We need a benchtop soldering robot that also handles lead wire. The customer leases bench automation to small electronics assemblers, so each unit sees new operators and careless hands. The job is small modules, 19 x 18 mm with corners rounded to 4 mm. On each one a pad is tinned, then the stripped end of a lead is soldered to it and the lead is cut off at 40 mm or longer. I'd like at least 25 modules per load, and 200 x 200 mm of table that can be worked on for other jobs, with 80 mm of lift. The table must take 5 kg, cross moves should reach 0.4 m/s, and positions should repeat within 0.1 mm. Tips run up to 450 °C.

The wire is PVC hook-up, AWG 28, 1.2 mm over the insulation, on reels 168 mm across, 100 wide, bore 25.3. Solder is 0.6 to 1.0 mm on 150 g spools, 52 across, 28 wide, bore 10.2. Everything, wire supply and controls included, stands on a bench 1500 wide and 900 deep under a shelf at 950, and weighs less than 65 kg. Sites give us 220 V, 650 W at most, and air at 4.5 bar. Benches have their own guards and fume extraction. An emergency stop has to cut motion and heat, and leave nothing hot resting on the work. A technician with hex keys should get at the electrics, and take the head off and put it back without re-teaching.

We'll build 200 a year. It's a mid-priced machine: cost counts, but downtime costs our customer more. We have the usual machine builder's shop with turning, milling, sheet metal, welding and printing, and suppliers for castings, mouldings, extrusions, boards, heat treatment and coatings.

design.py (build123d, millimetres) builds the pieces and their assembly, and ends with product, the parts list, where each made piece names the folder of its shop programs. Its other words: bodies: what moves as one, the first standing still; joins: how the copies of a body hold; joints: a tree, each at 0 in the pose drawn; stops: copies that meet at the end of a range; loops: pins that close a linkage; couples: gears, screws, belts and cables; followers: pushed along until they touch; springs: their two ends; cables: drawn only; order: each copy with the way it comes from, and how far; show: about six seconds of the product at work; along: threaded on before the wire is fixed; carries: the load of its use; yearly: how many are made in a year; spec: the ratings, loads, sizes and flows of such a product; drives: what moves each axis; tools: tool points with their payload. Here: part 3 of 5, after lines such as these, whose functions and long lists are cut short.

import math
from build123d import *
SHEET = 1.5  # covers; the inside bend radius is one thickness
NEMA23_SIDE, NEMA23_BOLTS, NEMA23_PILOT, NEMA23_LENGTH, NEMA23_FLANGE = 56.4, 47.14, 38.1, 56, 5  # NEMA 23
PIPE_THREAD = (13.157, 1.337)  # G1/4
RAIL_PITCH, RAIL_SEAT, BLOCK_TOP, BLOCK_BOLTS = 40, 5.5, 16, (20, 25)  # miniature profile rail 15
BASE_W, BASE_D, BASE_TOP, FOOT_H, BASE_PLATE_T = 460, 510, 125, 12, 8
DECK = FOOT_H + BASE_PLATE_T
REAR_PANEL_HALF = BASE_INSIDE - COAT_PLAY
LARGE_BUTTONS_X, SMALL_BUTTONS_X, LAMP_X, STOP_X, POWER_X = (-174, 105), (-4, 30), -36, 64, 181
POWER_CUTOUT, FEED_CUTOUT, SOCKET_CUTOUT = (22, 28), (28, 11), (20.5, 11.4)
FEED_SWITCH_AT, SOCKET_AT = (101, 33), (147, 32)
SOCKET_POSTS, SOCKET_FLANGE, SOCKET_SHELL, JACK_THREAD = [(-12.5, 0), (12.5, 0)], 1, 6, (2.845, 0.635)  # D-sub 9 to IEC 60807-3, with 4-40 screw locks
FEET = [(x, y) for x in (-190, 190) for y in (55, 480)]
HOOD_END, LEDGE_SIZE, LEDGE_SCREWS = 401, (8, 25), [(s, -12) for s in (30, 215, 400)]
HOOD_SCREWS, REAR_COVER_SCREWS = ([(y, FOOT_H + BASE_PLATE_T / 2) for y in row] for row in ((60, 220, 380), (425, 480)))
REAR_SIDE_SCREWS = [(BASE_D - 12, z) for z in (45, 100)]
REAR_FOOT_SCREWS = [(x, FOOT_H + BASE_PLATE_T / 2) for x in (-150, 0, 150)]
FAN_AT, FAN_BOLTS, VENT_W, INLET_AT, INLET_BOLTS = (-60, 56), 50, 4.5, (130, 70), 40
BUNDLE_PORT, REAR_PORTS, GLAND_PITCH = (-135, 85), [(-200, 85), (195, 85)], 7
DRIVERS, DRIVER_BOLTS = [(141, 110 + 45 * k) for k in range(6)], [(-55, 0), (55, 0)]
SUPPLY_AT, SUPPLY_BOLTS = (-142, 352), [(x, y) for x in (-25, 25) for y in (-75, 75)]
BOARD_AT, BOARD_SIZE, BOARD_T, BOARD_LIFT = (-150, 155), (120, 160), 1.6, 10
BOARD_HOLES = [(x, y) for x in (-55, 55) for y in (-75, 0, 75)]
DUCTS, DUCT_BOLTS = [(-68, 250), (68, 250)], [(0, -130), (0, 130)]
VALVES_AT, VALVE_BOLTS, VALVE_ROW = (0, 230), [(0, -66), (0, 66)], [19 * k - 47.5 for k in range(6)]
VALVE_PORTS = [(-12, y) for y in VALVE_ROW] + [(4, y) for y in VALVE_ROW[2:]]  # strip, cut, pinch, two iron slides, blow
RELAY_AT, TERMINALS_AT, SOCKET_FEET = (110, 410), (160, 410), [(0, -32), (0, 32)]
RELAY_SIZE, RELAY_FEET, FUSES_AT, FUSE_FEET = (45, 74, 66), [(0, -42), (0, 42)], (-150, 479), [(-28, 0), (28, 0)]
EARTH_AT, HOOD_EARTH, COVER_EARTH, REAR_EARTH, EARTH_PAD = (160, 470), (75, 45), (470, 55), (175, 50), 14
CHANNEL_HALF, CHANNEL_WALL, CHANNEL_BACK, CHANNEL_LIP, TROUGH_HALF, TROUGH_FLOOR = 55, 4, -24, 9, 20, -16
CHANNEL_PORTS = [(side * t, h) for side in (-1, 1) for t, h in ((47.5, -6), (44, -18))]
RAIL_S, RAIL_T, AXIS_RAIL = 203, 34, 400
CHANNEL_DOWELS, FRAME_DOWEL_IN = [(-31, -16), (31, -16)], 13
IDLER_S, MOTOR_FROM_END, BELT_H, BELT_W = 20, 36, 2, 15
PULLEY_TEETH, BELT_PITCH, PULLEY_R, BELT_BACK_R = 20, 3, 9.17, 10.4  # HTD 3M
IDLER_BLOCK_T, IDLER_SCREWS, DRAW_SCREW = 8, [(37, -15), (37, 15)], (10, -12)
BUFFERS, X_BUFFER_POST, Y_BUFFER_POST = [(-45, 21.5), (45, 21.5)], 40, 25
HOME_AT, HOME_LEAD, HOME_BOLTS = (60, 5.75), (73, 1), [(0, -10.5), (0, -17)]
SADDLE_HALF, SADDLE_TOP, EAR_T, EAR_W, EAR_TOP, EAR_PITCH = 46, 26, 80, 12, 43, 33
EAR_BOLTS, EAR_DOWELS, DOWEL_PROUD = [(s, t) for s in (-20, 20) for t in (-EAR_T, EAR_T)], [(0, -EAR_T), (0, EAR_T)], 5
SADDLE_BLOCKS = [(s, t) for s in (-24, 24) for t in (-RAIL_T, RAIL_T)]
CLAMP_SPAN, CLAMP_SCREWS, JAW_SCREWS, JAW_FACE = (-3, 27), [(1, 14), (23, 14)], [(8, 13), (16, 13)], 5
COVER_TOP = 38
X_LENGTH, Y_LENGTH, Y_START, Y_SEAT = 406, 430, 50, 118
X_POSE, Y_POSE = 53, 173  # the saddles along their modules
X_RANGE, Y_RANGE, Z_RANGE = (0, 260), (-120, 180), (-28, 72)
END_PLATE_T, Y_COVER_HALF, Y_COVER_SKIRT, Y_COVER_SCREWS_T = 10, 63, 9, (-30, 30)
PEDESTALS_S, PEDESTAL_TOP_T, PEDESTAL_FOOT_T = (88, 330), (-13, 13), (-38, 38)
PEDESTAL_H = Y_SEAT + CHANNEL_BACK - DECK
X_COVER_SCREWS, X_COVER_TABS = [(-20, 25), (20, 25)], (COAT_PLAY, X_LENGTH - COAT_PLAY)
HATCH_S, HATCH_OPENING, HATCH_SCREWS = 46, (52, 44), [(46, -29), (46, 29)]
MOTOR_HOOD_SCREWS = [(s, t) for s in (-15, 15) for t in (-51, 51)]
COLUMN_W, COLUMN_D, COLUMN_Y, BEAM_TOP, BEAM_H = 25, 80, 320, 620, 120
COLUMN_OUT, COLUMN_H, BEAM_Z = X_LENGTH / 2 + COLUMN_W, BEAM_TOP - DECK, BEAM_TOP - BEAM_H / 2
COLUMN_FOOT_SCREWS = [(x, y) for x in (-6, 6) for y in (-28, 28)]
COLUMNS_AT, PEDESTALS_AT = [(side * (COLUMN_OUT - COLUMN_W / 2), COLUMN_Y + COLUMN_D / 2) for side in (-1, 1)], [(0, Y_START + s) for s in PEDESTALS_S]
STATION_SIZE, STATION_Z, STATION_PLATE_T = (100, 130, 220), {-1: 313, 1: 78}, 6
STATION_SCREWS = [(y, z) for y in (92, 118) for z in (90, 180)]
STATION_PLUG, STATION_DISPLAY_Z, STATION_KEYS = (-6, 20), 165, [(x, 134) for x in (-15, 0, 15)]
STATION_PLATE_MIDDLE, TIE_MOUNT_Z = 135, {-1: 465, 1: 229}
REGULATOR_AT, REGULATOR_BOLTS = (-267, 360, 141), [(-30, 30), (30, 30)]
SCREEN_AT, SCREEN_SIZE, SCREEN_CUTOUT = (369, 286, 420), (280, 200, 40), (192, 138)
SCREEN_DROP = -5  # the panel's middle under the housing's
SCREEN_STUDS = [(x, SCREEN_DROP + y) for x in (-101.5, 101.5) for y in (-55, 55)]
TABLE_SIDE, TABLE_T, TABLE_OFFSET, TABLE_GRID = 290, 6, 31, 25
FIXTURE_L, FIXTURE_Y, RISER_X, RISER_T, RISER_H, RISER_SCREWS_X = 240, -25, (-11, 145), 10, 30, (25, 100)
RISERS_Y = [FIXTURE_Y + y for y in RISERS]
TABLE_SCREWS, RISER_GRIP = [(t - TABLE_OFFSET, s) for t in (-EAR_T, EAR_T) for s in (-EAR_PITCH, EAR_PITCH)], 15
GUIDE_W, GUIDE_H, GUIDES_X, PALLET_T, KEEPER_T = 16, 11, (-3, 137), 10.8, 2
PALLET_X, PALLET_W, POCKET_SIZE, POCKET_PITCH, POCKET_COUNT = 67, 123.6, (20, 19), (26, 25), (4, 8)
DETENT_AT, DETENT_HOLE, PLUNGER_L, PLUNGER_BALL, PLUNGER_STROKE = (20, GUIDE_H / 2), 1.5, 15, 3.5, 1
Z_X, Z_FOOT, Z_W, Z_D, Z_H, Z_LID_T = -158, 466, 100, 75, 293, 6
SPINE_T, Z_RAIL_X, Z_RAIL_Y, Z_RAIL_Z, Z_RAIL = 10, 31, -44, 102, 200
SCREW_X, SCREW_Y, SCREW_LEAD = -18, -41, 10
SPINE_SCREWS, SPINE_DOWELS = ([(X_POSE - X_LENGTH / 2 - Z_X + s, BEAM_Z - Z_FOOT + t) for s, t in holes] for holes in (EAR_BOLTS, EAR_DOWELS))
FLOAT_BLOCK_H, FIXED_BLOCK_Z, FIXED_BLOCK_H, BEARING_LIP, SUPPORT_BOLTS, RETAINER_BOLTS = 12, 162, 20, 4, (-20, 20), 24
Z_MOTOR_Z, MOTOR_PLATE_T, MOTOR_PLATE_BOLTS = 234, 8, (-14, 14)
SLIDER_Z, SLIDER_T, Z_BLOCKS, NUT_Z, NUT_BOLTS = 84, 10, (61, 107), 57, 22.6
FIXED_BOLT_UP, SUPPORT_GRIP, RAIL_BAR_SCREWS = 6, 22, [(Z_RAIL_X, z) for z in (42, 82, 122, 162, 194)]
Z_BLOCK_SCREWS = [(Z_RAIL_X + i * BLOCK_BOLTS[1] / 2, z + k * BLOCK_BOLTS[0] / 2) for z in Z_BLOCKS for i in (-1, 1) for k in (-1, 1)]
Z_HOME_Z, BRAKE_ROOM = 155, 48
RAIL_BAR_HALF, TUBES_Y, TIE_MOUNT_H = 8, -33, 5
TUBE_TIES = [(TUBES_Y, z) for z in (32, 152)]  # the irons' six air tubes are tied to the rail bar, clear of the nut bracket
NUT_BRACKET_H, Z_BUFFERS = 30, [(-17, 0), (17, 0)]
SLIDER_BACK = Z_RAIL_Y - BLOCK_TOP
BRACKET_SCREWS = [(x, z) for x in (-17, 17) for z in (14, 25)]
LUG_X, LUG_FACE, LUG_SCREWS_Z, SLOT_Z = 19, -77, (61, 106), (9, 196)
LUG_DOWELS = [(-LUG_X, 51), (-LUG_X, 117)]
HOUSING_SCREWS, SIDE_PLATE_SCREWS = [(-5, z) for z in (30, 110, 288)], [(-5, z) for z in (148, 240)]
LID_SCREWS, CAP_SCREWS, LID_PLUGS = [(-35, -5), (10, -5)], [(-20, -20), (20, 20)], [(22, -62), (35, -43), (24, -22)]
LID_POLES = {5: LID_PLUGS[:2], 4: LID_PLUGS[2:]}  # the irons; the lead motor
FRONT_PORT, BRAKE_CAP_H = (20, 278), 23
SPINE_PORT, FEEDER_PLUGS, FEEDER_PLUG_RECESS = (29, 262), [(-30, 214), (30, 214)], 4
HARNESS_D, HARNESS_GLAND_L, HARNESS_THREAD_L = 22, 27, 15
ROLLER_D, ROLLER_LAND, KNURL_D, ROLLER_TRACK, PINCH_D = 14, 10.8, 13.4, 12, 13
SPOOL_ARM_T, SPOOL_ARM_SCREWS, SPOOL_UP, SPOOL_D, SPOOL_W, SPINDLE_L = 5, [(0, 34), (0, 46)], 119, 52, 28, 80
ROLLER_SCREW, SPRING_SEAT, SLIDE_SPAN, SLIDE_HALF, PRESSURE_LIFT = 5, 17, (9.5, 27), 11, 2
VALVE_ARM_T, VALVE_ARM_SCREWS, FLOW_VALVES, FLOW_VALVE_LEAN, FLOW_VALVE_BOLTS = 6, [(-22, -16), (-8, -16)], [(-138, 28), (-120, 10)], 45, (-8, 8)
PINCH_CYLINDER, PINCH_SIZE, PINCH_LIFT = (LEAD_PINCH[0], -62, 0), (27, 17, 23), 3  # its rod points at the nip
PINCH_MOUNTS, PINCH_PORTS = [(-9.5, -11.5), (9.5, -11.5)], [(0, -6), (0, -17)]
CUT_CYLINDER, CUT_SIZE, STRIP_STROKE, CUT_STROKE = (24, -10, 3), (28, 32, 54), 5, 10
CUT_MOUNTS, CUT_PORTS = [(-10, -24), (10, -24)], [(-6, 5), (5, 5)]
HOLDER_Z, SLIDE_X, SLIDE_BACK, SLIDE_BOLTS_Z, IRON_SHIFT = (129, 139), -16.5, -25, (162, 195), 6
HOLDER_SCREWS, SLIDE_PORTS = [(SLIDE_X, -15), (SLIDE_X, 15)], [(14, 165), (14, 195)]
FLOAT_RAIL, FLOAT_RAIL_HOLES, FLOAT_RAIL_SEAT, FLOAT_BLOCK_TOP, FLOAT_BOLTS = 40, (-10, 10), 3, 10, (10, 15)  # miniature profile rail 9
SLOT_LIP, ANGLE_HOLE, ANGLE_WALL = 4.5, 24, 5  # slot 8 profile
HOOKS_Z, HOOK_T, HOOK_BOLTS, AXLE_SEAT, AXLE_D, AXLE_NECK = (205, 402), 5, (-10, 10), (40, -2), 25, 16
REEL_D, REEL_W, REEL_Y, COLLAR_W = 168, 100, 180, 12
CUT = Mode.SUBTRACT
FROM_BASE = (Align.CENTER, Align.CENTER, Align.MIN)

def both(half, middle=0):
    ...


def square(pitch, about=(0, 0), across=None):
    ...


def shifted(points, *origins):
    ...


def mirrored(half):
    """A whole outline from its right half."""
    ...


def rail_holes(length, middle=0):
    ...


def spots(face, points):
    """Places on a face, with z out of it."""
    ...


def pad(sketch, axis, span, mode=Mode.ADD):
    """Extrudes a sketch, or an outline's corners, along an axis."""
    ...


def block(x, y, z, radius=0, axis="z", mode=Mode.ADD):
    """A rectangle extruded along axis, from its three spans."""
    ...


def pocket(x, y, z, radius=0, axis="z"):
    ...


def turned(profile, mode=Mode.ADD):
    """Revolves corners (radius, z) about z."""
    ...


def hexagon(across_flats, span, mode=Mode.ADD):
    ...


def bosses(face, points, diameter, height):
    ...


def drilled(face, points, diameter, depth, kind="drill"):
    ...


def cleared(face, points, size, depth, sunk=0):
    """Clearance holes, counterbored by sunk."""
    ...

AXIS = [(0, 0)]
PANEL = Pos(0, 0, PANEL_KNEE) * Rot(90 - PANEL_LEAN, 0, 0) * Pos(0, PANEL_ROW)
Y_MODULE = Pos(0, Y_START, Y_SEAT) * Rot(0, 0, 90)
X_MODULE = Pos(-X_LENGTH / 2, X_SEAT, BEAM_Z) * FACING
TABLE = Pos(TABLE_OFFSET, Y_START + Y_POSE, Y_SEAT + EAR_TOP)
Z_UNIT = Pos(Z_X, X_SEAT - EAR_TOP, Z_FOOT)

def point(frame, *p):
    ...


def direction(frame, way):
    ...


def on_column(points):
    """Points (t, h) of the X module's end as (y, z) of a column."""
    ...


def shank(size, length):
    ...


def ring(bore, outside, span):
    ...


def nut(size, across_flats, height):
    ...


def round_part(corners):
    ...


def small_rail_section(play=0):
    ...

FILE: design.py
def make_thrust_inner_ring():
    return ring(10, 15, (0, 8))


def make_thrust_outer_ring():
    return ring(15.1, 26, (0, 8))


def make_floating_inner_ring():
    return ring(8, 12.5, (0, 7))


def make_floating_outer_ring():
    return ring(12.6, 22, (0, 7))


def make_roller_inner_ring():
    return ring(4, 6.9, (0, 5))


def make_roller_outer_ring():
    return round_part([(3.5, 0.3), (5.5, 0.3), (5.5, 0), (PINCH_D / 2, 0), (PINCH_D / 2, 5), (5.5, 5), (5.5, 4.7), (3.5, 4.7)])


# ---------------------------------------------------------------- electrics

def make_controller_board():
    with BuildPart() as board:
        block(both(BOARD_SIZE[0] / 2), both(BOARD_SIZE[1] / 2), (0, BOARD_T))
        drilled(("+z", BOARD_T), BOARD_HOLES, 3.2, BOARD_T)
    return board.part


def make_standoff():
    with BuildPart() as post:
        hexagon(5.5, (0, BOARD_LIFT))
        bosses(("-z", 0), AXIS, 3, 6)
        drilled(("+z", BOARD_LIFT), AXIS, 3, 6)
    return post.part


def make_power_supply():
    with BuildPart() as supply:
        block(both(57.5), both(107.5), (0, 30))
        pocket(both(50), (92, 107.5), (14, 30))
        bosses(("+z", 14), [(9.5 * k, 100) for k in range(-4, 5)], 7, 3)
        drilled(("+z", 30), [(15, -55)], 58, 2)
        drilled(("-z", 0), SUPPLY_BOLTS, 4, 5.5)
    return supply.part


def make_stepper_driver():
    with BuildPart() as driver:
        block(both(59), both(12), (0, 4))
        block(both(50), both(16), (0, 70))
        block((-44, -4), both(5), (70, 78))
        block((4, 44), both(5), (70, 78))
        cleared(("+z", 4), DRIVER_BOLTS, 4, 4)
    return driver.part


def make_cable_duct():
    with BuildPart() as duct:
        block(both(12.5), both(150), (0, 30))
        pocket(both(11), both(150), (2, 30))
        with Locations(*((0, 20 * k, 8) for k in range(-7, 8))):
            Box(25, 8, 22, align=FROM_BASE, mode=CUT)
        cleared(("+z", 2), DUCT_BOLTS, 4, 2)
    return duct.part


def make_valve_manifold():
    with BuildPart() as manifold:
        block(both(25), both(72), (0, 4))
        block(both(25), both(60), (4, 20))
        for y in VALVE_ROW:
            block((-28, 45), both(9, y), (20, 44), 2)
        bosses(("+z", 44), VALVE_PORTS, 9, 8)
        bosses(("-x", -28), [(VALVE_ROW[2], 35)], 14, 22)  # the pinch's regulator
        cleared(("+z", 4), VALVE_BOLTS, 4, 4)
    return manifold.part


def make_stop_relay():
    x, y, top = RELAY_SIZE[0] / 2, RELAY_SIZE[1] / 2, RELAY_SIZE[2]
    with BuildPart() as relay:
        block(both(8), both(47), (0, 4))
        block(both(x), both(y), (0, top - 20))  # the terminals lie on its two shoulders
        block(both(x), both(y - 14), (0, top), 2)
        cleared(("+z", 4), RELAY_FEET, 4, 4)
    return relay.part


def make_fuse_block():
    with BuildPart() as holder:
        block(both(33), both(8), (0, 4))
        block(both(23), both(14), (0, 16))
        for x in (-14, 0, 14):
            block(both(2, x), both(5.5), (16, 25))
        cleared(("+z", 4), FUSE_FEET, 4, 4)
    return holder.part


def make_terminal_strip():
    with BuildPart() as strip:
        block(both(11), both(38), (0, 4))
        block(both(11), both(27), (4, 18))
        drilled(("+z", 18), [(x, 9 * k - 22.5) for x in (-5, 5) for k in range(6)], 6, 3)
        cleared(("+z", 4), SOCKET_FEET, 4, 4)
    return strip.part


def make_earth_tag():
    with BuildPart() as tag:
        block(both(4), (-4, 14), (0, 1), 3)
        drilled(("+z", 1), AXIS, 4.3, 1)
    return tag.part


def make_fan():
    with BuildPart() as fan:
        block(both(30), both(30), (-15, 0), 4)
        drilled(("+z", 0), AXIS, 57, 15)
        bosses(("-z", -2), AXIS, 24, 13)
        with Locations((0, 0, -13.5)), PolarLocations(20, 4, 45):
            Box(20, 3, 3)
        drilled(("+z", 0), square(FAN_BOLTS), 4, 15)
    return fan.part


def make_mains_inlet():
    with BuildPart() as inlet:
        block(both(24), both(18), (0, 3), 4)
        block(both(14), both(16), (-36, 0))
        pocket(both(12), (-3, 13), (-13, 3), 2)
        cleared(("+z", 3), [(x, 0) for x in both(INLET_BOLTS / 2)], 3, 3)
    return inlet.part


def make_home_switch():
    with BuildPart() as sensor:
        block(both(3), both(6.5), (0, 9))
        block(both(3), (-20, 0), (0, 2.5))
        pocket(both(3), both(2.5), (3, 9))
        cleared(("+z", 2.5), HOME_BOLTS, 3, 2.5)
    return sensor.part


def make_solder_sensor():
    return round_part([(0, -16), (1.9, -16), (1.9, -13), (2.5, -13), (2.5, 0), (3.5, 0), (3.5, 8), (0, 8)])


def push_button(size):
    r = size / 2
    return round_part([(0, -24), (r - 2, -24), (r - 2, -16), (r, -16), (r, 0), (r + 1.5, 0), (r + 1.5, 1), (r, 2), (r - 2, 2), (r - 2, 1), (r - 2.4, 1), (r - 2.4, 3, 0.8), (0, 3)])


def make_large_button():
    return push_button(19)


def make_small_button():
    return push_button(16)


def make_alarm_lamp():
    return round_part([(0, -22), (7, -22), (7, -16), (9.5, -16), (9.5, 0), (10.5, 0), (10.5, 2), (8, 2), (8, 8, 5), (0, 8)])


def make_panel_nut_m16():
    return nut(16, 19, 3)


def make_panel_nut_m19():
    return nut(19, 22, 3)


def make_panel_nut_m22():
    return nut(22, 26, 3)


def make_emergency_stop():
    return round_part([(0, -25), (10, -25), (10, -16), (11, -16), (11, 0), (24, 0), (24, 2, 1), (14, 2), (14, 10), (0, 10)])


def make_stop_mushroom():
    return round_part([(0, 10), (11, 10), (11, 15), (17.5, 15), (17.5, 24, 4), (8, 27, 12), (0, 27)])


def rocker_frame(cutout):
    x, y = cutout[0] / 2 - 0.05, cutout[1] / 2 - 0.05
    with BuildPart() as frame:
        block(both(x + 2), both(y + 2), (0, 2), 1)
        pad(mirrored([(x, -18), (x, -8), (x + 0.5, -SHEET - 0.5), (x + 0.5, -SHEET), (x, -SHEET), (x, 0)]), "y", both(y))
        for side in (-1, 1):  # the barbs stand on springy arms
            pocket(both(0.5, side * (x - 1.3)), both(y), (-14, 0))
    return frame.part


def make_power_switch():
    return rocker_frame(POWER_CUTOUT)


def make_power_rocker():
    with BuildPart() as key:
        pad([(-11, 2), (11, 2), (11, 3), (0, 4), (-11, 7)], "x", both(8))
    return key.part


def make_feeder_switch():
    return rocker_frame(FEED_CUTOUT)


def make_feeder_rocker():
    with BuildPart() as key:
        pad([(-11, 2), (11, 2), (11, 3), (0, 4), (-11, 6)], "y", both(4))
    return key.part


def make_jog_socket():
    with BuildPart() as socket:
        block(both(15.5), both(6.3), (0, SOCKET_FLANGE), 1)
        pad(mirrored([(7.5, -4, 2), (8.5, 4, 2)]), "z", (SOCKET_FLANGE, SOCKET_FLANGE + SOCKET_SHELL))
        pad(mirrored([(8.3, -5.3, 2), (9.7, 5.3, 2)]), "z", (-11, 0))
        drilled(("+z", SOCKET_FLANGE), SOCKET_POSTS, 3.1, SOCKET_FLANGE)
    return socket.part


def make_jack_post():
    with BuildPart() as post:
        hexagon(4.75, (0, SOCKET_SHELL))
        bosses(("-z", 0), AXIS, JACK_THREAD[0], 6.4)
        drilled(("+z", SOCKET_SHELL), AXIS, JACK_THREAD[0], 5)
    return post.part


def make_jack_nut():
    return nut(JACK_THREAD[0], 4.75, 2.4)


def make_jog_plug():
    seat = SOCKET_FLANGE + SOCKET_SHELL
    with BuildPart() as plug:
        pad(mirrored([(16, seat), (16, 18, 1), (9.5, 18), (9.5, 29, 2), (7, 32, 2), (7, 38)]), "y", both(7.5))
        pad(mirrored([(8.1, -4.6, 2.6), (9.2, 4.6, 2.6)]), "z", (SOCKET_FLANGE + 0.2, seat))
        pad(mirrored([(7.55, -4.05, 2), (8.55, 4.05, 2)]), "z", (0, seat), CUT)
        drilled(("+z", 18), SOCKET_POSTS, 3.1, 18 - seat)
    return plug.part


def make_plug_screw():
    r = JACK_THREAD[0] / 2
    return round_part(shank(2 * r, 15) + [(r, 0), (2.75, 0), (2.75, 10, 0.5), (0, 10)])


def make_round_socket():
    return round_part([(0, -10), (8, -10), (8, 0), (9.5, 0), (9.5, 2), (8, 2), (8, 7), (0, 7)])


def make_round_plug():
    return round_part([(0, 0), (8, 0), (8, -4), (9.2, -4), (9.2, 5), (7.5, 5), (7.5, 18), (6, 23), (6, 25), (7.5, 25), (7.5, 30, 1), (0, 30)])


def make_harness_gland():
    with BuildPart() as gland:
        turned([(0, -HARNESS_THREAD_L), (16, -HARNESS_THREAD_L), (16, 9), (17.5, 9), (17.5, HARNESS_GLAND_L, 4), (0, HARNESS_GLAND_L)])
        hexagon(36, (0, 5))
        drilled(("+z", HARNESS_GLAND_L), AXIS, HARNESS_D, HARNESS_GLAND_L + HARNESS_THREAD_L)
    return gland.part


def make_harness_gland_nut():
    return nut(32, 36, 4)

def make_temperature_controller():
    half, depth, height = STATION_SIZE[0] / 2, STATION_SIZE[1], STATION_SIZE[2]
    with BuildPart() as case:
        block(both(half), (0, depth), (0, height), 3, "y")
        pocket(both(half), (0, 0.6), (69.5, 70.5))
        pocket(both(20), (0, 2), both(9.5, STATION_DISPLAY_Z))
        drilled(("-y", 0), STATION_KEYS, 8, 2)
        drilled(("-y", 0), [(-8, 186), (8, 186), (-15, 120), (0, 120), (15, 120)], 3, 1)
        bosses(("-y", 0), square(60, (0, 146)), 5, 1.2)
        bosses(("+z", height), [STATION_PLUG], 16, 5)
        bosses(("-z", 0), square(76, (0, depth / 2), 100), 10, 5)
        for face in (("-x", -half), ("+x", half)):
            drilled(face, STATION_SCREWS, 4, 8)
            bosses(face, [(4.5, 53), (4.5, 156)], 5.5, 2)  # the case's screws
    return case.part


def make_controller_display():
    with BuildPart() as lens:
        block(both(20), (0.4, 2), both(9.5, STATION_DISPLAY_Z))
    return lens.part


def make_controller_key():
    return round_part([(0, -2), (4, -2), (4, 2, 1), (0, 2)])


def make_touchscreen():
    with BuildPart() as panel:
        block(both(106), both(75, SCREEN_DROP), (0, 7), 6)
        pocket(both(98), both(67, SCREEN_DROP), (6.2, 7), 3)
        block(both(96.5), both(65.5, SCREEN_DROP), (6, 7), 2)
        pocket(both(86), both(51, SCREEN_DROP + 3), (5, 7))
        block(both(SCREEN_CUTOUT[0] / 2 - 1), both(SCREEN_CUTOUT[1] / 2 - 1, SCREEN_DROP), (-26, 0))
        drilled(("-z", 0), SCREEN_STUDS, 3, 5.5)
        drilled(("+z", 7), [(x, SCREEN_DROP + 59.5) for x in (55, 72)], 3, 0.5)  # pilot lights
    return panel.part


def make_touchscreen_glass():
    with BuildPart() as glass:
        block(both(84.8), both(49.8, SCREEN_DROP + 3), (5, 6))
    return glass.part


def make_cable_tie_mount():
    with BuildPart() as mount:
        block(both(10), both(10), (0, 2), 1)
        for x in (-6, 6):
            block(both(1.5, x), both(5), (2, TIE_MOUNT_H))
        pocket(both(8), both(2.5), (2, 3.5))
        cleared(("+z", 2), AXIS, 3, 2)
    return mount.part


def make_jog_button():
    return round_part([(0, -22), (6, -22), (6, -16), (8, -16), (8, 0), (9.5, 0), (9.5, 4), (0, 4)])


def make_jog_button_cap():
    return round_part([(0, 4), (8.5, 4), (8.5, 7, 1.5), (0, 7)])


def make_jog_gland():
    return round_part([(3.2, -8), (6, -8), (6, 0), (7.5, 0), (7.5, 4), (5.5, 8), (3.2, 8)])


def make_gland_nut():
    return nut(12, 17, 4)


# ---------------------------------------------------------------- air, irons, spools and stand fittings

def make_regulator():
    wall = -COLUMN_OUT - REGULATOR_AT[0]
    with BuildPart() as body:
        block(both(19), both(20), (-27, 25), 6)
        turned([(0, 25), (13, 25), (13, 36), (15, 36), (13.5, 65, 3), (0, 65)])  # knob
        bosses(("-x", -19), [(0, 4)], 12, 9)
        bosses(("-x", -28), [(0, 4)], 40, 22)  # gauge
        block((18, wall), both(14), (0, 22))
        block((wall - 2, wall), both(37), (0, 38), 4, "x")  # bracket
        cleared(("+x", wall), REGULATOR_BOLTS, 4, 2)
        drilled(("-y", -20), [(0, -6)], PIPE_THREAD[0], 9)
        drilled(("+y", 20), [(0, -3)], PIPE_THREAD[0], 9)
        drilled(("-z", -27), AXIS, 32, 7)
    return body.part


def make_regulator_ring():
    return ring(26, 33, (25, 34))


def make_regulator_bowl():
    return round_part([(3, -76), (16, -76, 10), (16, -20), (14, -20), (14, -72, 8), (3, -72)])


def make_regulator_drain():
    return round_part([(0, -88), (3, -88), (3, -84), (6, -84), (6, -76), (3, -76), (3, -70), (0, -70)])


def make_regulator_inlet():  # G1/4
    return round_part([(2, -8), (PIPE_THREAD[0] / 2, -8), (PIPE_THREAD[0] / 2, 0), (8, 0), (8, 6), (5, 6), (5, 16), (2, 16)])


def make_regulator_elbow():
    with BuildPart() as elbow:
        block(both(7), (20, 34), (-10, 24), 4, "y")
        bosses(("-y", 20), [(0, -3)], PIPE_THREAD[0], 8)
        with Locations(Pos(0, 28, 16) * Rot(0, -72, 0)):
            Cylinder(5.5, 62, align=FROM_BASE)
    return elbow.part


def make_tube_fitting():
    return round_part([(1, -4), (2.5, -4), (2.5, 0), (4.5, 0), (4.5, 11), (3.2, 11), (3.2, 13), (4.5, 13), (4.5, 14), (2.05, 14), (2.05, 4), (1, 4)])


def make_flow_valve():
    with BuildPart() as valve:
        block(both(12), both(7), (0, 12), 2)
        for face in (("-x", -12), ("+x", 12)):
            bosses(face, [(0, 6)], 10, 9)
        bosses(("+y", 7), [(0, 6)], 5, 8)
        bosses(("+y", 12), [(0, 6)], 8, 5)
        drilled(("-z", 0), [(k, 0) for k in FLOW_VALVE_BOLTS], 3, 7)
    return valve.part


def air_cylinder(size, rod_length):
    """The body of a free-mount cylinder behind z = 0."""
    block(both(size[0] / 2), both(size[1] / 2), (-size[2], 0), 1.5)
    drilled(("+z", 0), AXIS, 6.06, rod_length)


def make_lead_cylinder():
    with BuildPart() as body:
        air_cylinder(CUT_SIZE, 30)
        drilled(("+y", CUT_SIZE[1] / 2), CUT_MOUNTS, 5, 8)
        drilled(("-z", -CUT_SIZE[2]), CUT_PORTS, 5, 5.5)
    return body.part


def make_lead_cylinder_rod():
    return round_part([(0, -30), (3, -30), (3, 1), (2.5, 1), (2.5, 9), (0, 9)])


def make_pinch_cylinder():
    with BuildPart() as body:
        air_cylinder(PINCH_SIZE, 16)
        drilled(("-y", -PINCH_SIZE[1] / 2), PINCH_MOUNTS, 4, 10)
        drilled(("+x", PINCH_SIZE[0] / 2), PINCH_PORTS, 5, 5.5)
    return body.part


def make_pinch_cylinder_rod():
    return round_part([(0, -16), (3, -16), (3, 1), (2, 1), (2, 7), (0, 7)])


def make_iron_cylinder():
    with BuildPart() as body:
        block((SLIDE_BACK, -8), both(21), (151, 206), 1.5)
        drilled(("-z", 151), [(SLIDE_X, y) for y in (-7, 7)], 6.06, 44)
        drilled(("-x", SLIDE_BACK), [(0, z) for z in SLIDE_BOLTS_Z], 4, 8)
        drilled(("+x", -8), SLIDE_PORTS, 5, 5.5)
    return body.part


def make_iron_cylinder_rods():
    with BuildPart() as rods:
        block(both(8, SLIDE_X), both(20.5), (HOLDER_Z[1], 149), 1.5)
        bosses(("+z", 149), [(SLIDE_X, y) for y in (-7, 7)], 6, 46)
        drilled(("-z", HOLDER_Z[1]), HOLDER_SCREWS, 4, 10)
    return rods.part


def make_float_rail():
    holes = [(s, 0) for s in FLOAT_RAIL_HOLES]
    with BuildPart() as bar:
        pad(small_rail_section(), "x", both(FLOAT_RAIL / 2))
        drilled(("+z", 6.5), holes, 3.5, 6.5)
        drilled(("+z", 6.5), holes, 6, 6.5 - FLOAT_RAIL_SEAT)
    return bar.part


def make_float_block():
    with BuildPart() as carriage:
        block(both(9.45), both(10), (2, FLOAT_BLOCK_TOP))
        block(both(14.45), both(9.7), (2, FLOAT_BLOCK_TOP - 0.4))  # end caps
        pad(small_rail_section(0.03), "x", both(14.45), CUT)
        drilled(("+z", FLOAT_BLOCK_TOP), square(FLOAT_BOLTS[0], across=FLOAT_BOLTS[1]), 3, 3)
    return carriage.part


def make_iron():
    return round_part([(0, 22), (2, 22), (2, 50), (4, 50), (4, 60), (4.99, 60), (4.99, HOLDER_Z[1]), (7, HOLDER_Z[1]), (7, 205), (4.5, 218), (0, 218)])


def make_iron_tip():
    return round_part([(0, 0), (0.5, 0), (2.5, 10), (2.5, 18), (3.2, 18), (3.2, 40), (2.03, 40), (2.03, 22), (0, 22)])


def make_tip_sleeve():
    return round_part([(2.55, 16), (4, 16), (4, 46), (6, 47), (6, 58), (4, 58), (4, 48.5), (3.25, 48.5), (3.25, 18), (2.55, 18)])


def make_nozzle_base():
    return round_part([(2.5, -9), (9, -9, 2), (9, 0), (5, 0), (5, 18), (2.5, 18)])


def make_nozzle_hose():
    beads = [p for k in range(6) for p in ((5.5, -9 - 13 * k), (9, -17 - 13 * k, 4))]
    return round_part([(2.5, -9)] + beads + [(5.5, -87), (2.5, -87)])


def make_nozzle_tip():
    with BuildPart() as tip:
        turned([(0, -87), (7, -87), (7, -95, 3), (0, -95)])
        with Locations(Pos(0, 0, -91) * Rot(0, 200, 0)):
            Cone(5, 2, 20, align=FROM_BASE)
            Cylinder(1, 20, align=FROM_BASE, mode=CUT)
        drilled(("+z", -87), AXIS, 5, 5)
    return tip.part


def make_nozzle_adaptor():
    with BuildPart() as adaptor:
        hexagon(17, (0, 14))
        bosses(("+z", 14), AXIS, 13, 6)
        drilled(("-z", 0), AXIS, 10, 10)
        drilled(("+z", 20), AXIS, 5, 10)
    return adaptor.part


def make_solder_needle():
    return round_part([(0.75, 4), (1, 4), (1, 34), (2.48, 40), (2.48, 78), (4, 78), (4, 88), (2.05, 88), (2.05, 80), (0.75, 80)])


def make_thumb_screw():
    return round_part([(0, -20), (2.5, -20), (2.5, 0), (5, 0), (5, 7.5, 2), (10, 7.5, 0.6), (10, 11.5, 0.6), (0, 11.5)])


def make_trim_lock_screw():  # DIN 653
    return round_part(shank(4, 12) + [(2, 0), (8, 0, 0.4), (8, 3.5, 0.4), (0, 3.5)])


def make_solder_spool():
    r = SPOOL_D / 2
    return round_part([(5.1, 0), (r, 0), (r, 2), (r - 4, 2), (r - 4, SPOOL_W - 2), (r, SPOOL_W - 2), (r, SPOOL_W), (9.5, SPOOL_W), (9.5, SPOOL_W - 6), (7, SPOOL_W - 6), (7, SPOOL_W), (5.1, SPOOL_W)])


def make_lead_reel():
    r, bore, half = REEL_D / 2, AXLE_D / 2 + 0.15, REEL_W / 2
    with BuildPart() as reel:
        turned([(bore, 0), (r - 6, 0), (r - 6, half - 6), (r, half - 6), (r, half), (r - 8, half), (r - 8, half - 3), (54, half - 3), (54, half), (51, half), (51, half - 3), (24, half - 3), (24, half), (bore, half)])
        with Locations((0, 0, half - 1.75)), PolarLocations(49, 24):
            Box(54, 2, 2.5)
        mirror(about=Plane.XY)
    return reel.part


def make_reel_collar():
    with BuildPart() as collar:
        Cylinder(20, COLLAR_W)
        drilled(("+z", COLLAR_W / 2), AXIS, AXLE_D + 0.05, COLLAR_W)
        drilled(("-x", -20), AXIS, 6, 10)
    return collar.part


def make_corner_bracket():
    with BuildPart() as angle:
        pad([(0, 0), (40, 0), (40, ANGLE_WALL), (ANGLE_WALL, 40), (0, 40)], "y", both(18))
        pocket((ANGLE_WALL, 40), both(15), (ANGLE_WALL, 40))
        cleared(("-z", 0), [(ANGLE_HOLE, 0)], 6, ANGLE_WALL)
        cleared(("-x", 0), [(0, ANGLE_HOLE)], 6, ANGLE_WALL)
    return angle.part


def make_slot_nut():
    with BuildPart() as part:
        pad(mirrored([(8, -4), (8, 0), (3.95, 0), (3.95, 2)]), "x", both(8))
        drilled(("+z", 2), AXIS, 6, 6)
    return part.part


# ---------------------------------------------------------------- assembly, in the order of the work
# Screws into metal on the table, the carriage and the head, and all set screws, get medium thread lock.

PLACES, BODIES, JOINS, JOINTS, STOPS, COUPLES, FOLLOWERS, SPRINGS, DRIVES = {}, {"frame": []}, [], [], [], [], [], [], []
FLIP = Rot(180, 0, 0)
ALONG_X = Rot(0, 90, 0)
UPRIGHT = Plane((0, 0, 0), x_dir=(0, 0, -1), z_dir=(0, -1, 0)).location  # a rail that stands up and faces the front


class Group:
    """A sub-assembly in a frame of its own. It notes each copy's place and body, and the steps that put it together."""

    def __init__(self, name, frame=Pos(), body="frame"):
        self.name, self.frame, self.body, self.steps = name, frame, body, []

    def copy(self, piece, at=Pos(), body=None):
        PLACES.setdefault(piece, []).append(self.frame * at)
        name = f"{piece}-{len(PLACES[piece])}"
        BODIES.setdefault(body or self.body, []).append(name)
        return name

    def step(self, names, way, travel):
        self.steps.append({"put": names, "from": direction(self.frame, way), "travel": travel} if self.steps else {"put": names})
        return names

    def put(self, piece, at=Pos(), way="+z", travel=60, body=None):
        return self.step([self.copy(piece, at, body)], way, travel)[0]

    def put_all(self, piece, places, way="+z", travel=60, body=None):
        return self.step([self.copy(piece, at, body) for at in places], way, travel)

    def put_unit(self, parts, at=Pos(), way="+z", travel=60):
        """The parts of one bought unit, each with its body."""
        return self.step([self.copy(piece, at, body) for piece, body in parts.items()], way, travel)

    def screws(self, piece, face, points, travel=None, body=None):
        length = piece.rpartition("x")[2]
        return self.put_all(piece, spots(face, points), face[0], travel or (int(length) + 8 if length.isdigit() else 20), body)

    def take(self, group, way="+z", travel=100):
        self.steps.append({"group": group.name, "steps": group.steps})
        self.steps.append({"put": ["@" + group.name], "from": direction(self.frame, way), "travel": travel})

    def detour(self, *moves):
        """Gives the last step a way of several moves, from its place outward."""
        self.steps[-1] = {"put": self.steps[-1]["put"], "path": [direction(self.frame, move) for move in moves]}

    def aside(self, name, at=Pos(), body=None):
        return Group(name, self.frame * at, body or self.body)

    def view(self, frame, body=None):
        """The same group, to be worked on in another frame."""
        other = Group(self.name, frame, body or self.body)
        other.steps = self.steps
        return other

    def joint(self, name, kind, on, at=(0, 0, 0), way="+z", **words):
        """A joint that moves the body of the same name."""
        JOINTS.append(dict(name=name, type=kind, on=on, moves=name, at=point(self.frame, *at), axis=direction(self.frame, way), **words))

    def spring(self, copy, body, at, other, to):
        SPRINGS.append({"copy": copy, "from": [body, point(self.frame, *at)], "to": [other, point(self.frame, *to)]})

    def clinch(self, sheet, face, points):
        join("press", sheet, *self.screws("Clinch nut", face, points, 5))

    def frame_dowels(self, holder, face, points):
        join("press", holder, *self.put_all("Dowel 5x20", [at * Pos(0, 0, -FRAME_DOWEL_IN) for at in spots(face, points)], face[0], 30))


def join(how, holder, *copies):
    JOINS.extend([copy, holder, how] for copy in copies)


def stop(joint, at, *between):
    STOPS.append(dict(joint=joint, at=at, between=between))


def whole(*pieces):
    return dict.fromkeys(pieces)


def belt_module(axis, frame, length, pose, travel):
    name, carried = axis.upper(), f"{axis} axis"
    module, motor_at = Group(f"{axis} module", frame), (length - MOTOR_FROM_END, 0)
    module.put(f"{name} channel")
    module.put_all("Axis rail", [Pos(RAIL_S, t) for t in both(RAIL_T)])
    module.screws("Cap screw M3x12", ("+z", RAIL_SEAT), [(s, t) for s in rail_holes(AXIS_RAIL, RAIL_S) for t in both(RAIL_T)])
    module.put("Home switch", Pos(*HOME_AT, TROUGH_FLOOR))
    module.screws("Cap screw M3x8", ("+z", TROUGH_FLOOR + 2.5), shifted(HOME_BOLTS, HOME_AT))
    if axis == "y":
        for k, s in enumerate(PEDESTALS_S):
            foot = module.aside(f"y pedestal {k + 1}", Pos(s, 0, CHANNEL_BACK - PEDESTAL_H))
            pedestal = foot.put("Y pedestal")
            for face in (("-z", 0), ("+z", PEDESTAL_H)):
                foot.frame_dowels(pedestal, face, AXIS)
            module.take(foot, "-z")
        module.screws("Cap screw M5x16", ("+z", TROUGH_FLOOR), [(s, t) for s in PEDESTALS_S for t in PEDESTAL_TOP_T])
        outside = CHANNEL_HALF + LEDGE_SIZE[0]
        for t, face in ((-outside, ("-y", -outside)), (CHANNEL_HALF, ("+y", outside))):
            module.put("Hood ledge", Pos(0, t), face[0])
            module.screws("Cap screw M4x16", face, LEDGE_SCREWS)

    drive = module.aside(f"{axis} drive", Pos(*motor_at), f"{axis} motor")
    motor = drive.put_unit({"Axis motor": "frame", "Axis motor shaft": None}, Pos(0, 0, CHANNEL_BACK))
    pulley = drive.put("Belt pulley", Pos(0, 0, BELT_H))
    drive.screws("Set screw M4x5", ("+x", 8.5), [(0, BELT_H - 13)])
    module.take(drive, "-z")
    module.screws("Cap screw M4x12", ("-z", CHANNEL_BACK - NEMA23_FLANGE), square(NEMA23_BOLTS, motor_at), 70)

    module.put("Idler block")
    module.screws("Cap screw M4x16", ("+z", TROUGH_FLOOR + IDLER_BLOCK_T), IDLER_SCREWS)
    _, idler = module.put_unit({"Idler sleeve": None, "Idler wheel": f"{axis} idler"}, Pos(IDLER_S, 0, BELT_H))
    module.screws("Button screw M5x25", ("+z", BELT_H + 10), [(IDLER_S, 0)])
    band = module.copy(f"{name} belt", Pos(0, 0, BELT_H))
    module.steps.append({"put": [band], "in_place": "wound"})  # an endless belt, laid over both wheels with the idler slack
    grip = module.view(frame * Pos(pose, 0), carried)  # the clamp is closed on the belt in the open, before blocks and saddle hide it
    clamp = grip.put("Belt clamp")
    grip.put("Belt jaw")
    grip.detour((0, -1.5, 0), (0, 0, 40))
    grip.screws("Cap screw M3x12", ("-y", JAW_FACE), JAW_SCREWS)
    module.put_all("Rail block", [Pos(pose + s, t) for s, t in SADDLE_BLOCKS], "-x", pose + 60, carried)

    saddle = module.aside(f"{axis} saddle", Pos(pose, 0), carried)
    join("press", saddle.put("Saddle"), *saddle.screws("Dowel 4x16", ("+z", EAR_TOP + DOWEL_PROUD - 16), EAR_DOWELS))

    module.joint(carried, "slide", "frame", (pose, 0, BLOCK_TOP), "+x", range=travel, after={"z axis": Z_RANGE[1] - 5})  # the head lifts clear of the fixture first
    module.joint(f"{axis} motor", "hinge", "frame", (*motor_at, 0))
    module.joint(f"{axis} idler", "hinge", "frame", (IDLER_S, 0, BELT_H))
    COUPLES.append(dict(follows=f"{axis} motor", drive=carried, ratio=-360 / (PULLEY_TEETH * BELT_PITCH), between=[pulley, clamp], belt=band))
    COUPLES.append(dict(follows=f"{axis} idler", drive=f"{axis} motor", between=[idler, pulley], belt=band))
    DRIVES.append(dict(joint=carried, by=motor, rated=60, peak=120, speed=500))
    return module, saddle


def seat_saddle(group, saddle):
    """Lowers a saddle onto its four blocks and the belt clamp."""
    seated, heads = group.view(saddle.frame, saddle.body), ("+z", SADDLE_TOP - 3)
    seated.take(saddle)
    seated.screws("Cap screw M3x10", heads, shifted(square(BLOCK_BOLTS[0], across=BLOCK_BOLTS[1]), *SADDLE_BLOCKS))
    seated.screws("Cap screw M3x12", heads, CLAMP_SCREWS)


def harness_gland(group, back, wall, at):
    """It grips the harness; leads and tubes pass through it unbroken."""
    port = group.view(group.frame * spots(("+y", back), [at])[0] * Rot(0, 0, 30))
    port.put("Harness gland")
    port.screws("Harness gland nut", ("-z", -wall), AXIS, 30)


def base_with_y_axis():
    robot.put("Base plate")
    robot.put_all("Foot", [Pos(*p, FOOT_H) for p in FEET], "-z", 20)
    robot.put("Valve manifold", Pos(*VALVES_AT, DECK))
    robot.screws("Cap screw M4x10", ("+z", DECK + 4), shifted(VALVE_BOLTS, VALVES_AT))
    robot.put_all("Cable duct", [Pos(*p, DECK) for p in DUCTS])
    robot.screws("Button screw M4x8", ("+z", DECK + 2), shifted(DUCT_BOLTS, *DUCTS))
    module, saddle = belt_module("y", Y_MODULE, Y_LENGTH, Y_POSE, Y_RANGE)
    for end, way, post in ((Pos(), "-x", 0), (Pos(Y_LENGTH, 0) * Rot(0, 0, 180), "+x", Y_BUFFER_POST)):
        plate = module.aside(f"y end {way}", end)
        plate.put("Y end plate")
        if post:
            plate.screws("Y buffer post", ("+x", 0), BUFFERS)
        plate.screws("Buffer", ("+x", post), BUFFERS)
        plate.screws("Button screw M4x10", ("-x", -6), BUFFERS)
        module.take(plate, way)
        module.put_all("Cap screw M6x16", [end * at for at in spots(("-x", -4), CHANNEL_PORTS)], way, 30)
    module.screws("Cap screw M4x20", ("-x", -6), [DRAW_SCREW])
    robot.take(module)
    robot.screws("Cap screw M6x20", ("-z", FOOT_H), [(t, Y_START + s) for s in PEDESTALS_S for t in PEDESTAL_FOOT_T])

    robot.put("Power supply", Pos(*SUPPLY_AT, DECK))
    robot.screws("Cap screw M4x12", ("-z", FOOT_H), shifted(SUPPLY_BOLTS, SUPPLY_AT))
    for piece, places, bolts in (("Stepper driver", DRIVERS, DRIVER_BOLTS), ("Stop relay", [RELAY_AT], RELAY_FEET), ("Terminal strip", [TERMINALS_AT], SOCKET_FEET), ("Fuse block", [FUSES_AT], FUSE_FEET)):
        robot.put_all(piece, [Pos(*p, DECK) for p in places], travel=150)
        robot.screws("Cap screw M4x10", ("+z", DECK + 4), shifted(bolts, *places))
    robot.put("Earth tag", Pos(*EARTH_AT, DECK))
    robot.screws("Serrated washer", ("+z", DECK + 1), [EARTH_AT])
    robot.screws("Button screw M4x8", ("+z", DECK + 1.5), [EARTH_AT])
    robot.screws("Standoff", ("+z", DECK), shifted(BOARD_HOLES, BOARD_AT))
    robot.put("Controller board", Pos(*BOARD_AT, DECK + BOARD_LIFT))
    robot.screws("Button screw M3x6", ("+z", DECK + BOARD_LIFT + BOARD_T), shifted(BOARD_HOLES, BOARD_AT))

    seat_saddle(robot, saddle)
    robot.put("Y cover", Y_MODULE)
    robot.screws("Button screw M3x8", ("+z", Y_SEAT + COVER_TOP), [(t, Y_START + s) for s in both((Y_LENGTH + END_PLATE_T) / 2, Y_LENGTH / 2) for t in Y_COVER_SCREWS_T])


def earth_screw(group, outside, inward, at):
    """A stud of its own for the earth wire. The tag lies on a pad that is masked against the powder coat; serrated washers bite under head and nut."""
    out, level = outside
    group.screws("Serrated washer", outside, [at])
    group.screws("Button screw M4x8", (out, level + 0.5), [at])
    for piece, under in (("Earth tag", 0), ("Serrated washer", 1), ("Nut M4", 1.5)):
        group.screws(piece, (inward, level - SHEET - under), [at])


def base_covers():
    hood, sides = Group("hood"), (("-x", -BASE_W / 2), ("+x", BASE_W / 2))
    shell = hood.put("Hood")
    out, inward = direction(PANEL, "+z"), direction(PANEL, "-z")
    for parts, size, places in ((["Large button"], 19, LARGE_BUTTONS_X), (["Small button"], 16, SMALL_BUTTONS_X), (["Alarm lamp"], 19, [LAMP_X]), (["Emergency stop", "Stop mushroom"], 22, [STOP_X])):
        for x in places:
            hood.put_unit(whole(*parts), PANEL * Pos(x, 0), out)
            hood.put(f"Panel nut M{size}", PANEL * Pos(x, 0, -SHEET) * FLIP, inward, 30)
    join("snap", shell, hood.put_unit(whole("Power switch", "Power rocker"), PANEL * Pos(POWER_X, 0), out)[0])
    join("snap", shell, hood.put_unit(whole("Feeder switch", "Feeder rocker"), spots(("-y", 0), [FEED_SWITCH_AT])[0], "-y")[0])
    port = hood.view(spots(("-y", 0), [SOCKET_AT])[0])
    port.put("Jog socket")
    port.screws("Jack post", ("+z", SOCKET_FLANGE), SOCKET_POSTS)
    port.screws("Jack nut", ("-z", -SHEET), SOCKET_POSTS)
    port.step([port.copy("Jog plug"), *(port.copy("Plug screw", Pos(*p, 18)) for p in SOCKET_POSTS)], "+z", 30)
    earth_screw(hood, sides[1], "-x", HOOD_EARTH)
    robot.take(hood, "-y", HOOD_END + 20)

    rear, back = Group("rear panel"), ("+y", BASE_D)
    panel, inlet_screws = rear.put("Rear panel"), [(x, INLET_AT[1]) for x in both(INLET_BOLTS / 2, INLET_AT[0])]
    for face in (("+x", SHEET - REAR_PANEL_HALF), ("-x", REAR_PANEL_HALF - SHEET)):
        rear.clinch(panel, face, REAR_SIDE_SCREWS)
    rear.put("Fan", spots(("+y", BASE_D - SHEET), [FAN_AT])[0], "-y")
    rear.screws("Button screw M4x12", back, square(FAN_BOLTS, FAN_AT))
    rear.screws("Mains inlet", back, [INLET_AT], 50)
    rear.screws("Button screw M3x8", ("+y", BASE_D + 3), inlet_screws)
    rear.screws("Nut M3", ("-y", BASE_D - SHEET), inlet_screws, 50)
    earth_screw(rear, back, "-y", REAR_EARTH)
    rear.screws("Rear gland", back, REAR_PORTS)
    rear.screws("Rear gland nut", ("-y", BASE_D - SHEET), REAR_PORTS)
    harness_gland(rear, BASE_D, SHEET, BUNDLE_PORT)
    rear.put("Rear cover", way="-y", travel=130)
    for face in sides:
        rear.screws("Button screw M3x8", face, REAR_SIDE_SCREWS)
    earth_screw(rear, sides[1], "-x", COVER_EARTH)
    robot.take(rear, "+y")
    robot.screws("Button screw M3x8", back, REAR_FOOT_SCREWS)
    for face in sides:
        robot.screws("Button screw M3x8", face, HOOD_SCREWS + REAR_COVER_SCREWS)


def table_and_fixture():
    table = robot.view(TABLE, "y axis")
    plate, notches = table.aside("table"), [(x, RISERS_Y[0]) for x in RISER_SCREWS_X]
    plate.put("Table")
    plate.put("Fixture riser", Pos(0, RISERS_Y[0], TABLE_T))
    plate.screws("Cap screw M4x25", ("+z", TABLE_T + RISER_GRIP), notches, 45)
    plate.screws("Nut M4", ("-z", 0), notches)
    table.take(plate)
    table.screws("Countersunk screw M5x16", ("+z", TABLE_T), TABLE_SCREWS)
    risers, top = table.put_all("Fixture riser", [Pos(0, y, TABLE_T) for y in RISERS_Y[1:]]), TABLE_T + RISER_H
    table.screws("Cap screw M4x20", ("+z", TABLE_T + RISER_GRIP), [(x, y) for x in RISER_SCREWS_X for y in RISERS_Y[1:]], 45)
    pin = table.put("Dowel 5x20", Pos(PALLET_X, RISERS_Y[-1], top - 12))
    join("press", risers[-1], pin)
    table.put_all("Pallet guide", [Pos(x, FIXTURE_Y, top) for x in GUIDES_X])
    table.put_all("Pallet keeper", [Pos(x, FIXTURE_Y, top + GUIDE_H) for x in GUIDES_X])
    table.screws("Button screw M4x20", ("+z", top + GUIDE_H + KEEPER_T), [(x, y) for x in GUIDES_X for y in RISERS_Y])

    # The ball lies in the rim of the pallet's dimple, and presses the pallet against the right guide
    nose, r = GUIDES_X[0] + GUIDE_W / 2, PLUNGER_BALL / 2
    pressed = nose + PLUNGER_STROKE - (PALLET_X - PALLET_W / 2) - r + math.sqrt(r ** 2 - (DETENT_HOLE / 2 + 0.4) ** 2)
    detent = table.view(TABLE * Pos(nose, FIXTURE_Y + DETENT_AT[0], top + DETENT_AT[1]) * ALONG_X)
    pallet = table.put("Pallet", Pos(PALLET_X, FIXTURE_Y, top), "-y", FIXTURE_L + 10, "pallet")
    _, ball = detent.step([detent.copy("Ball plunger"), detent.copy("Plunger ball", Pos(0, 0, -pressed), "pallet detent")], "-z", 30)
    detent.joint("pallet detent", "slide", "y axis", range=[round(pressed - z, 2) for z in (PLUNGER_STROKE, 0)])
    FOLLOWERS.append(dict(joint="pallet detent", between=[ball, pallet], toward=1))
    table.joint("pallet", "slide", "y axis", (PALLET_X, FIXTURE_Y, top), "-y", range=(0, FIXTURE_L), comes_out=True, holds_by=[ball, pallet])
    stop("pallet", 0, pallet, pin)


def bridge_with_x_axis():
    module, saddle = belt_module("x", X_MODULE, X_LENGTH, X_POSE, X_RANGE)
    module.put("Motor hood", Pos(X_LENGTH - MOTOR_FROM_END, 0, CHANNEL_BACK), "-z", 80)
    module.screws("Button screw M3x8", ("-z", CHANNEL_BACK - SHEET), shifted(MOTOR_HOOD_SCREWS, (X_LENGTH - MOTOR_FROM_END, 0)))
    bridge = module.view(Pos(), "frame")
    seat_saddle(bridge, saddle)
    sides = ((-1, "Left column", "-x", "+x"), (1, "Right column", "+x", "-x"))
    for side, piece, out, inward in sides:
        post = Group(piece.lower(), Pos(side * X_LENGTH / 2, COLUMN_Y, DECK))
        upright = post.put(piece)
        post.frame_dowels(upright, ("-z", 0), [(side * COLUMN_W / 2, COLUMN_D / 2)])
        post.frame_dowels(upright, (inward, 0), on_column(CHANNEL_DOWELS))
        if side > 0:
            post.screws("X buffer post", (inward, 0), on_column(BUFFERS))
        post.screws("Buffer", (inward, -X_BUFFER_POST * (side > 0)), on_column(BUFFERS))
        post.screws("Cap screw M4x10", (out, side * 6), on_column(BUFFERS), 40)
        tie = [(side * COLUMN_W / 2, TIE_MOUNT_Z[side] - DECK)]
        post.screws("Cable tie mount", ("-y", 0), tie)
        post.screws("Button screw M3x8", ("-y", -2), tie)
        bridge.take(post, out)
        bridge.view(post.frame).screws("Cap screw M6x30", (out, side * (COLUMN_W - 7)), on_column(CHANNEL_PORTS))
    module.screws("Cap screw M4x20", ("-x", -6), [DRAW_SCREW], 50)
    cover = module.aside("x cover")
    sheet = cover.put("X cover")
    for face in (("+x", X_COVER_TABS[0] + SHEET), ("-x", X_COVER_TABS[1] - SHEET)):
        cover.clinch(sheet, face, X_COVER_SCREWS)
    cover.clinch(sheet, ("-z", COVER_TOP - SHEET), HATCH_SCREWS)
    cover.put("X hatch")
    cover.screws("Button screw M3x6", ("+z", COVER_TOP + SHEET), HATCH_SCREWS)
    module.take(cover)
    for face in (("-x", 9 - COLUMN_W), ("+x", X_LENGTH + COLUMN_W - 9)):
        module.screws("Cap screw M3x20", face, X_COVER_SCREWS, 40)
    robot.take(module, travel=250)
    robot.screws("Cap screw M6x20", ("-z", FOOT_H), shifted(COLUMN_FOOT_SCREWS, *COLUMNS_AT))

def z_axis():
    spine = Group("z spine", Z_UNIT, "x axis")
    spine.put("Z spine")
    spine.put("Z rail bar", way="-y")
    spine.put("Z motor plate", Pos(SCREW_X, SCREW_Y, Z_MOTOR_Z), "-y")
    spine.screws("Cap screw M4x12", ("+y", -4.5), RAIL_BAR_SCREWS + [(SCREW_X + x, Z_MOTOR_Z - MOTOR_PLATE_T / 2) for x in MOTOR_PLATE_BOLTS])
    spine.screws("Cable tie mount", ("-x", Z_RAIL_X - RAIL_BAR_HALF), TUBE_TIES)
    spine.screws("Button screw M3x8", ("-x", Z_RAIL_X - RAIL_BAR_HALF - 2), TUBE_TIES)
    spine.put("Z rail", Pos(Z_RAIL_X, Z_RAIL_Y, Z_RAIL_Z) * UPRIGHT, "-y")
    spine.screws("Cap screw M3x12", ("-y", Z_RAIL_Y - RAIL_SEAT), [(Z_RAIL_X, z) for z in rail_holes(Z_RAIL, Z_RAIL_Z)])
    spine.put_all("Rail block", [Pos(Z_RAIL_X, Z_RAIL_Y, z) * UPRIGHT for z in Z_BLOCKS], "-z", 140, "z axis")
    spine.put("Home switch", Pos(SCREW_X, -SPINE_T, Z_HOME_Z) * UPRIGHT, "-y")
    spine.screws("Cap screw M3x8", ("-y", -SPINE_T - 2.5), [(SCREW_X + t, Z_HOME_Z) for _, t in HOME_BOLTS])
    harness_gland(spine, 0, SPINE_T, SPINE_PORT)
    spine.screws("Round socket", ("+y", -FEEDER_PLUG_RECESS), FEEDER_PLUGS)
    spine.screws("Panel nut M16", ("-y", -SPINE_T), FEEDER_PLUGS)
    spine.screws("Round plug", ("+y", 7 - FEEDER_PLUG_RECESS), FEEDER_PLUGS)
    unit = robot.view(Z_UNIT, "x axis")
    unit.take(spine, "-y")
    unit.screws("Cap screw M5x35", ("+y", EAR_TOP - BLOCK_TOP), SPINE_SCREWS)

    spindle, top = unit.aside("z spindle", Pos(SCREW_X, SCREW_Y)), FIXED_BLOCK_Z + FIXED_BLOCK_H
    screw, ball_nut = spindle.step([spindle.copy("Ball screw", body="z screw"), spindle.copy("Ball nut", Pos(0, 0, NUT_Z), "z axis")], "+z", 0)
    bracket = spindle.put("Nut bracket", Pos(0, 0, NUT_Z), travel=160, body="z axis")
    spindle.screws("Cap screw M4x16", ("-z", NUT_Z - 10), square(NUT_BOLTS), body="z axis")
    join("glue", bracket, *spindle.screws("Z upper buffer", ("+z", NUT_Z + NUT_BRACKET_H), Z_BUFFERS, body="z axis"))  # they meet the fixed block
    inner, _ = spindle.put_unit({"Floating inner ring": "z screw", "Floating outer ring": None}, Pos(0, 0, FLOAT_BLOCK_H - 7), "-z")
    join("press", screw, inner)
    join("glue", spindle.put("Z floating block", way="-z"), *spindle.screws("Z lower buffer", ("+z", FLOAT_BLOCK_H), Z_BUFFERS))  # they meet the nut's flange
    spindle.put("Z fixed block", Pos(0, 0, FIXED_BLOCK_Z))
    for z in (top - 16, top - 8):
        spindle.put_unit({"Thrust inner ring": "z screw", "Thrust outer ring": None}, Pos(0, 0, z))
    spindle.put("Bearing retainer", Pos(0, 0, top))
    spindle.screws("Cap screw M3x8", ("+z", top + 3), square(RETAINER_BOLTS))
    spindle.put("Screw lock nut", Pos(0, 0, top), body="z screw")
    coupling = spindle.put("Coupling", Pos(0, 0, 197), body="z screw")
    unit.take(spindle, "-y")
    unit.screws("Cap screw M4x30", ("-y", -SPINE_T - SUPPORT_GRIP), [(SCREW_X + x, z) for x in SUPPORT_BOLTS for z in (FLOAT_BLOCK_H / 2, FIXED_BLOCK_Z + FIXED_BOLT_UP)], 65)
    motor = unit.put_unit({"Z motor": None, "Z motor shaft": "z screw"}, Pos(SCREW_X, SCREW_Y, Z_MOTOR_Z) * FLIP, travel=100)
    join("clamp", coupling, screw, motor[1])
    unit.screws("Cap screw M4x12", ("+z", Z_MOTOR_Z + NEMA23_FLANGE), square(NEMA23_BOLTS, (SCREW_X, SCREW_Y)), 70)

    slider = robot.view(Z_UNIT, "z axis")
    join("press", slider.put("Z slider", way="-y"), *slider.screws("Dowel 4x16", ("-y", LUG_FACE + 9), LUG_DOWELS))  # the head hangs on them, and comes back to its place
    slider.screws("Cap screw M3x10", ("-y", SLIDER_BACK - 7), Z_BLOCK_SCREWS, 25)
    slider.screws("Cap screw M4x12", ("-y", SLIDER_BACK - SLIDER_T + 4.5), shifted(BRACKET_SCREWS, (SCREW_X, NUT_Z)))
    unit.put("Z housing", way="-y", travel=100)
    for face in (("-x", -Z_W / 2), ("+x", Z_W / 2)):
        unit.screws("Button screw M3x8", face, HOUSING_SCREWS)
    unit.screws("Small grommet", ("-y", -Z_D), [FRONT_PORT])

    lid = unit.aside("z lid", Pos(0, 0, Z_H))
    lid.put("Z lid")
    lid.put("Brake cap", Pos(SCREW_X, SCREW_Y, Z_LID_T))
    lid.put("Rubber dome", Pos(SCREW_X, SCREW_Y, Z_LID_T + BRAKE_CAP_H))
    lid.screws("Cap screw M3x8", ("-z", 3), shifted(CAP_SCREWS, (SCREW_X, SCREW_Y)))
    for poles, places in LID_POLES.items():
        lid.screws(f"Round socket {poles} poles", ("+z", Z_LID_T), places)
    lid.screws("Panel nut M16", ("-z", 0), LID_PLUGS)
    unit.take(lid)
    unit.screws("Button screw M4x12", ("+z", Z_H + Z_LID_T), LID_SCREWS)
    for poles, places in LID_POLES.items():
        unit.screws(f"Round plug {poles} poles", ("+z", Z_H + Z_LID_T + 7), places)

    unit.joint("z axis", "slide", "x axis", (Z_RAIL_X, SLIDER_BACK, SLIDER_Z), range=Z_RANGE)
    unit.joint("z screw", "hinge", "x axis", (SCREW_X, SCREW_Y, top - 8))
    COUPLES.append(dict(follows="z screw", drive="z axis", ratio=-360 / SCREW_LEAD, between=[screw, ball_nut], unit=True))
    DRIVES.append(dict(joint="z axis", by=motor, rated=225, peak=450, speed=200, brake=True))


def feed_drive(group, name, piece, at, lift):
    """A feed motor with its roller, to be put in from behind; gives the roller."""
    drive = group.aside(f"{name} motor", at, name)
    motor = drive.put_unit({"Feed motor": group.body, "Feed motor shaft": None})
    roller = drive.put(piece, Pos(0, 0, lift - ROLLER_TRACK))
    drive.screws("Set screw M3x4", ("+x", 6), [(0, lift - ROLLER_TRACK + ROLLER_SCREW)])
    group.take(drive, "-z")
    drive.joint(name, "hinge", group.body)
    DRIVES.append(dict(joint=name, by=motor, rated=0.2, peak=0.4, speed=1000))
    return roller


def idle_roller(group, name, at):
    """A 624 bearing on a screw, as a body of its own; gives its outer ring."""
    _, outer = group.put_unit({"Roller inner ring": None, "Roller outer ring": name}, Pos(*at) * Pos(0, 0, -2.5))
    group.screws("Button screw M4x12", ("+z", at[2] + 2.5), [at[:2]])
    group.joint(name, "hinge", group.body, at)
    return outer
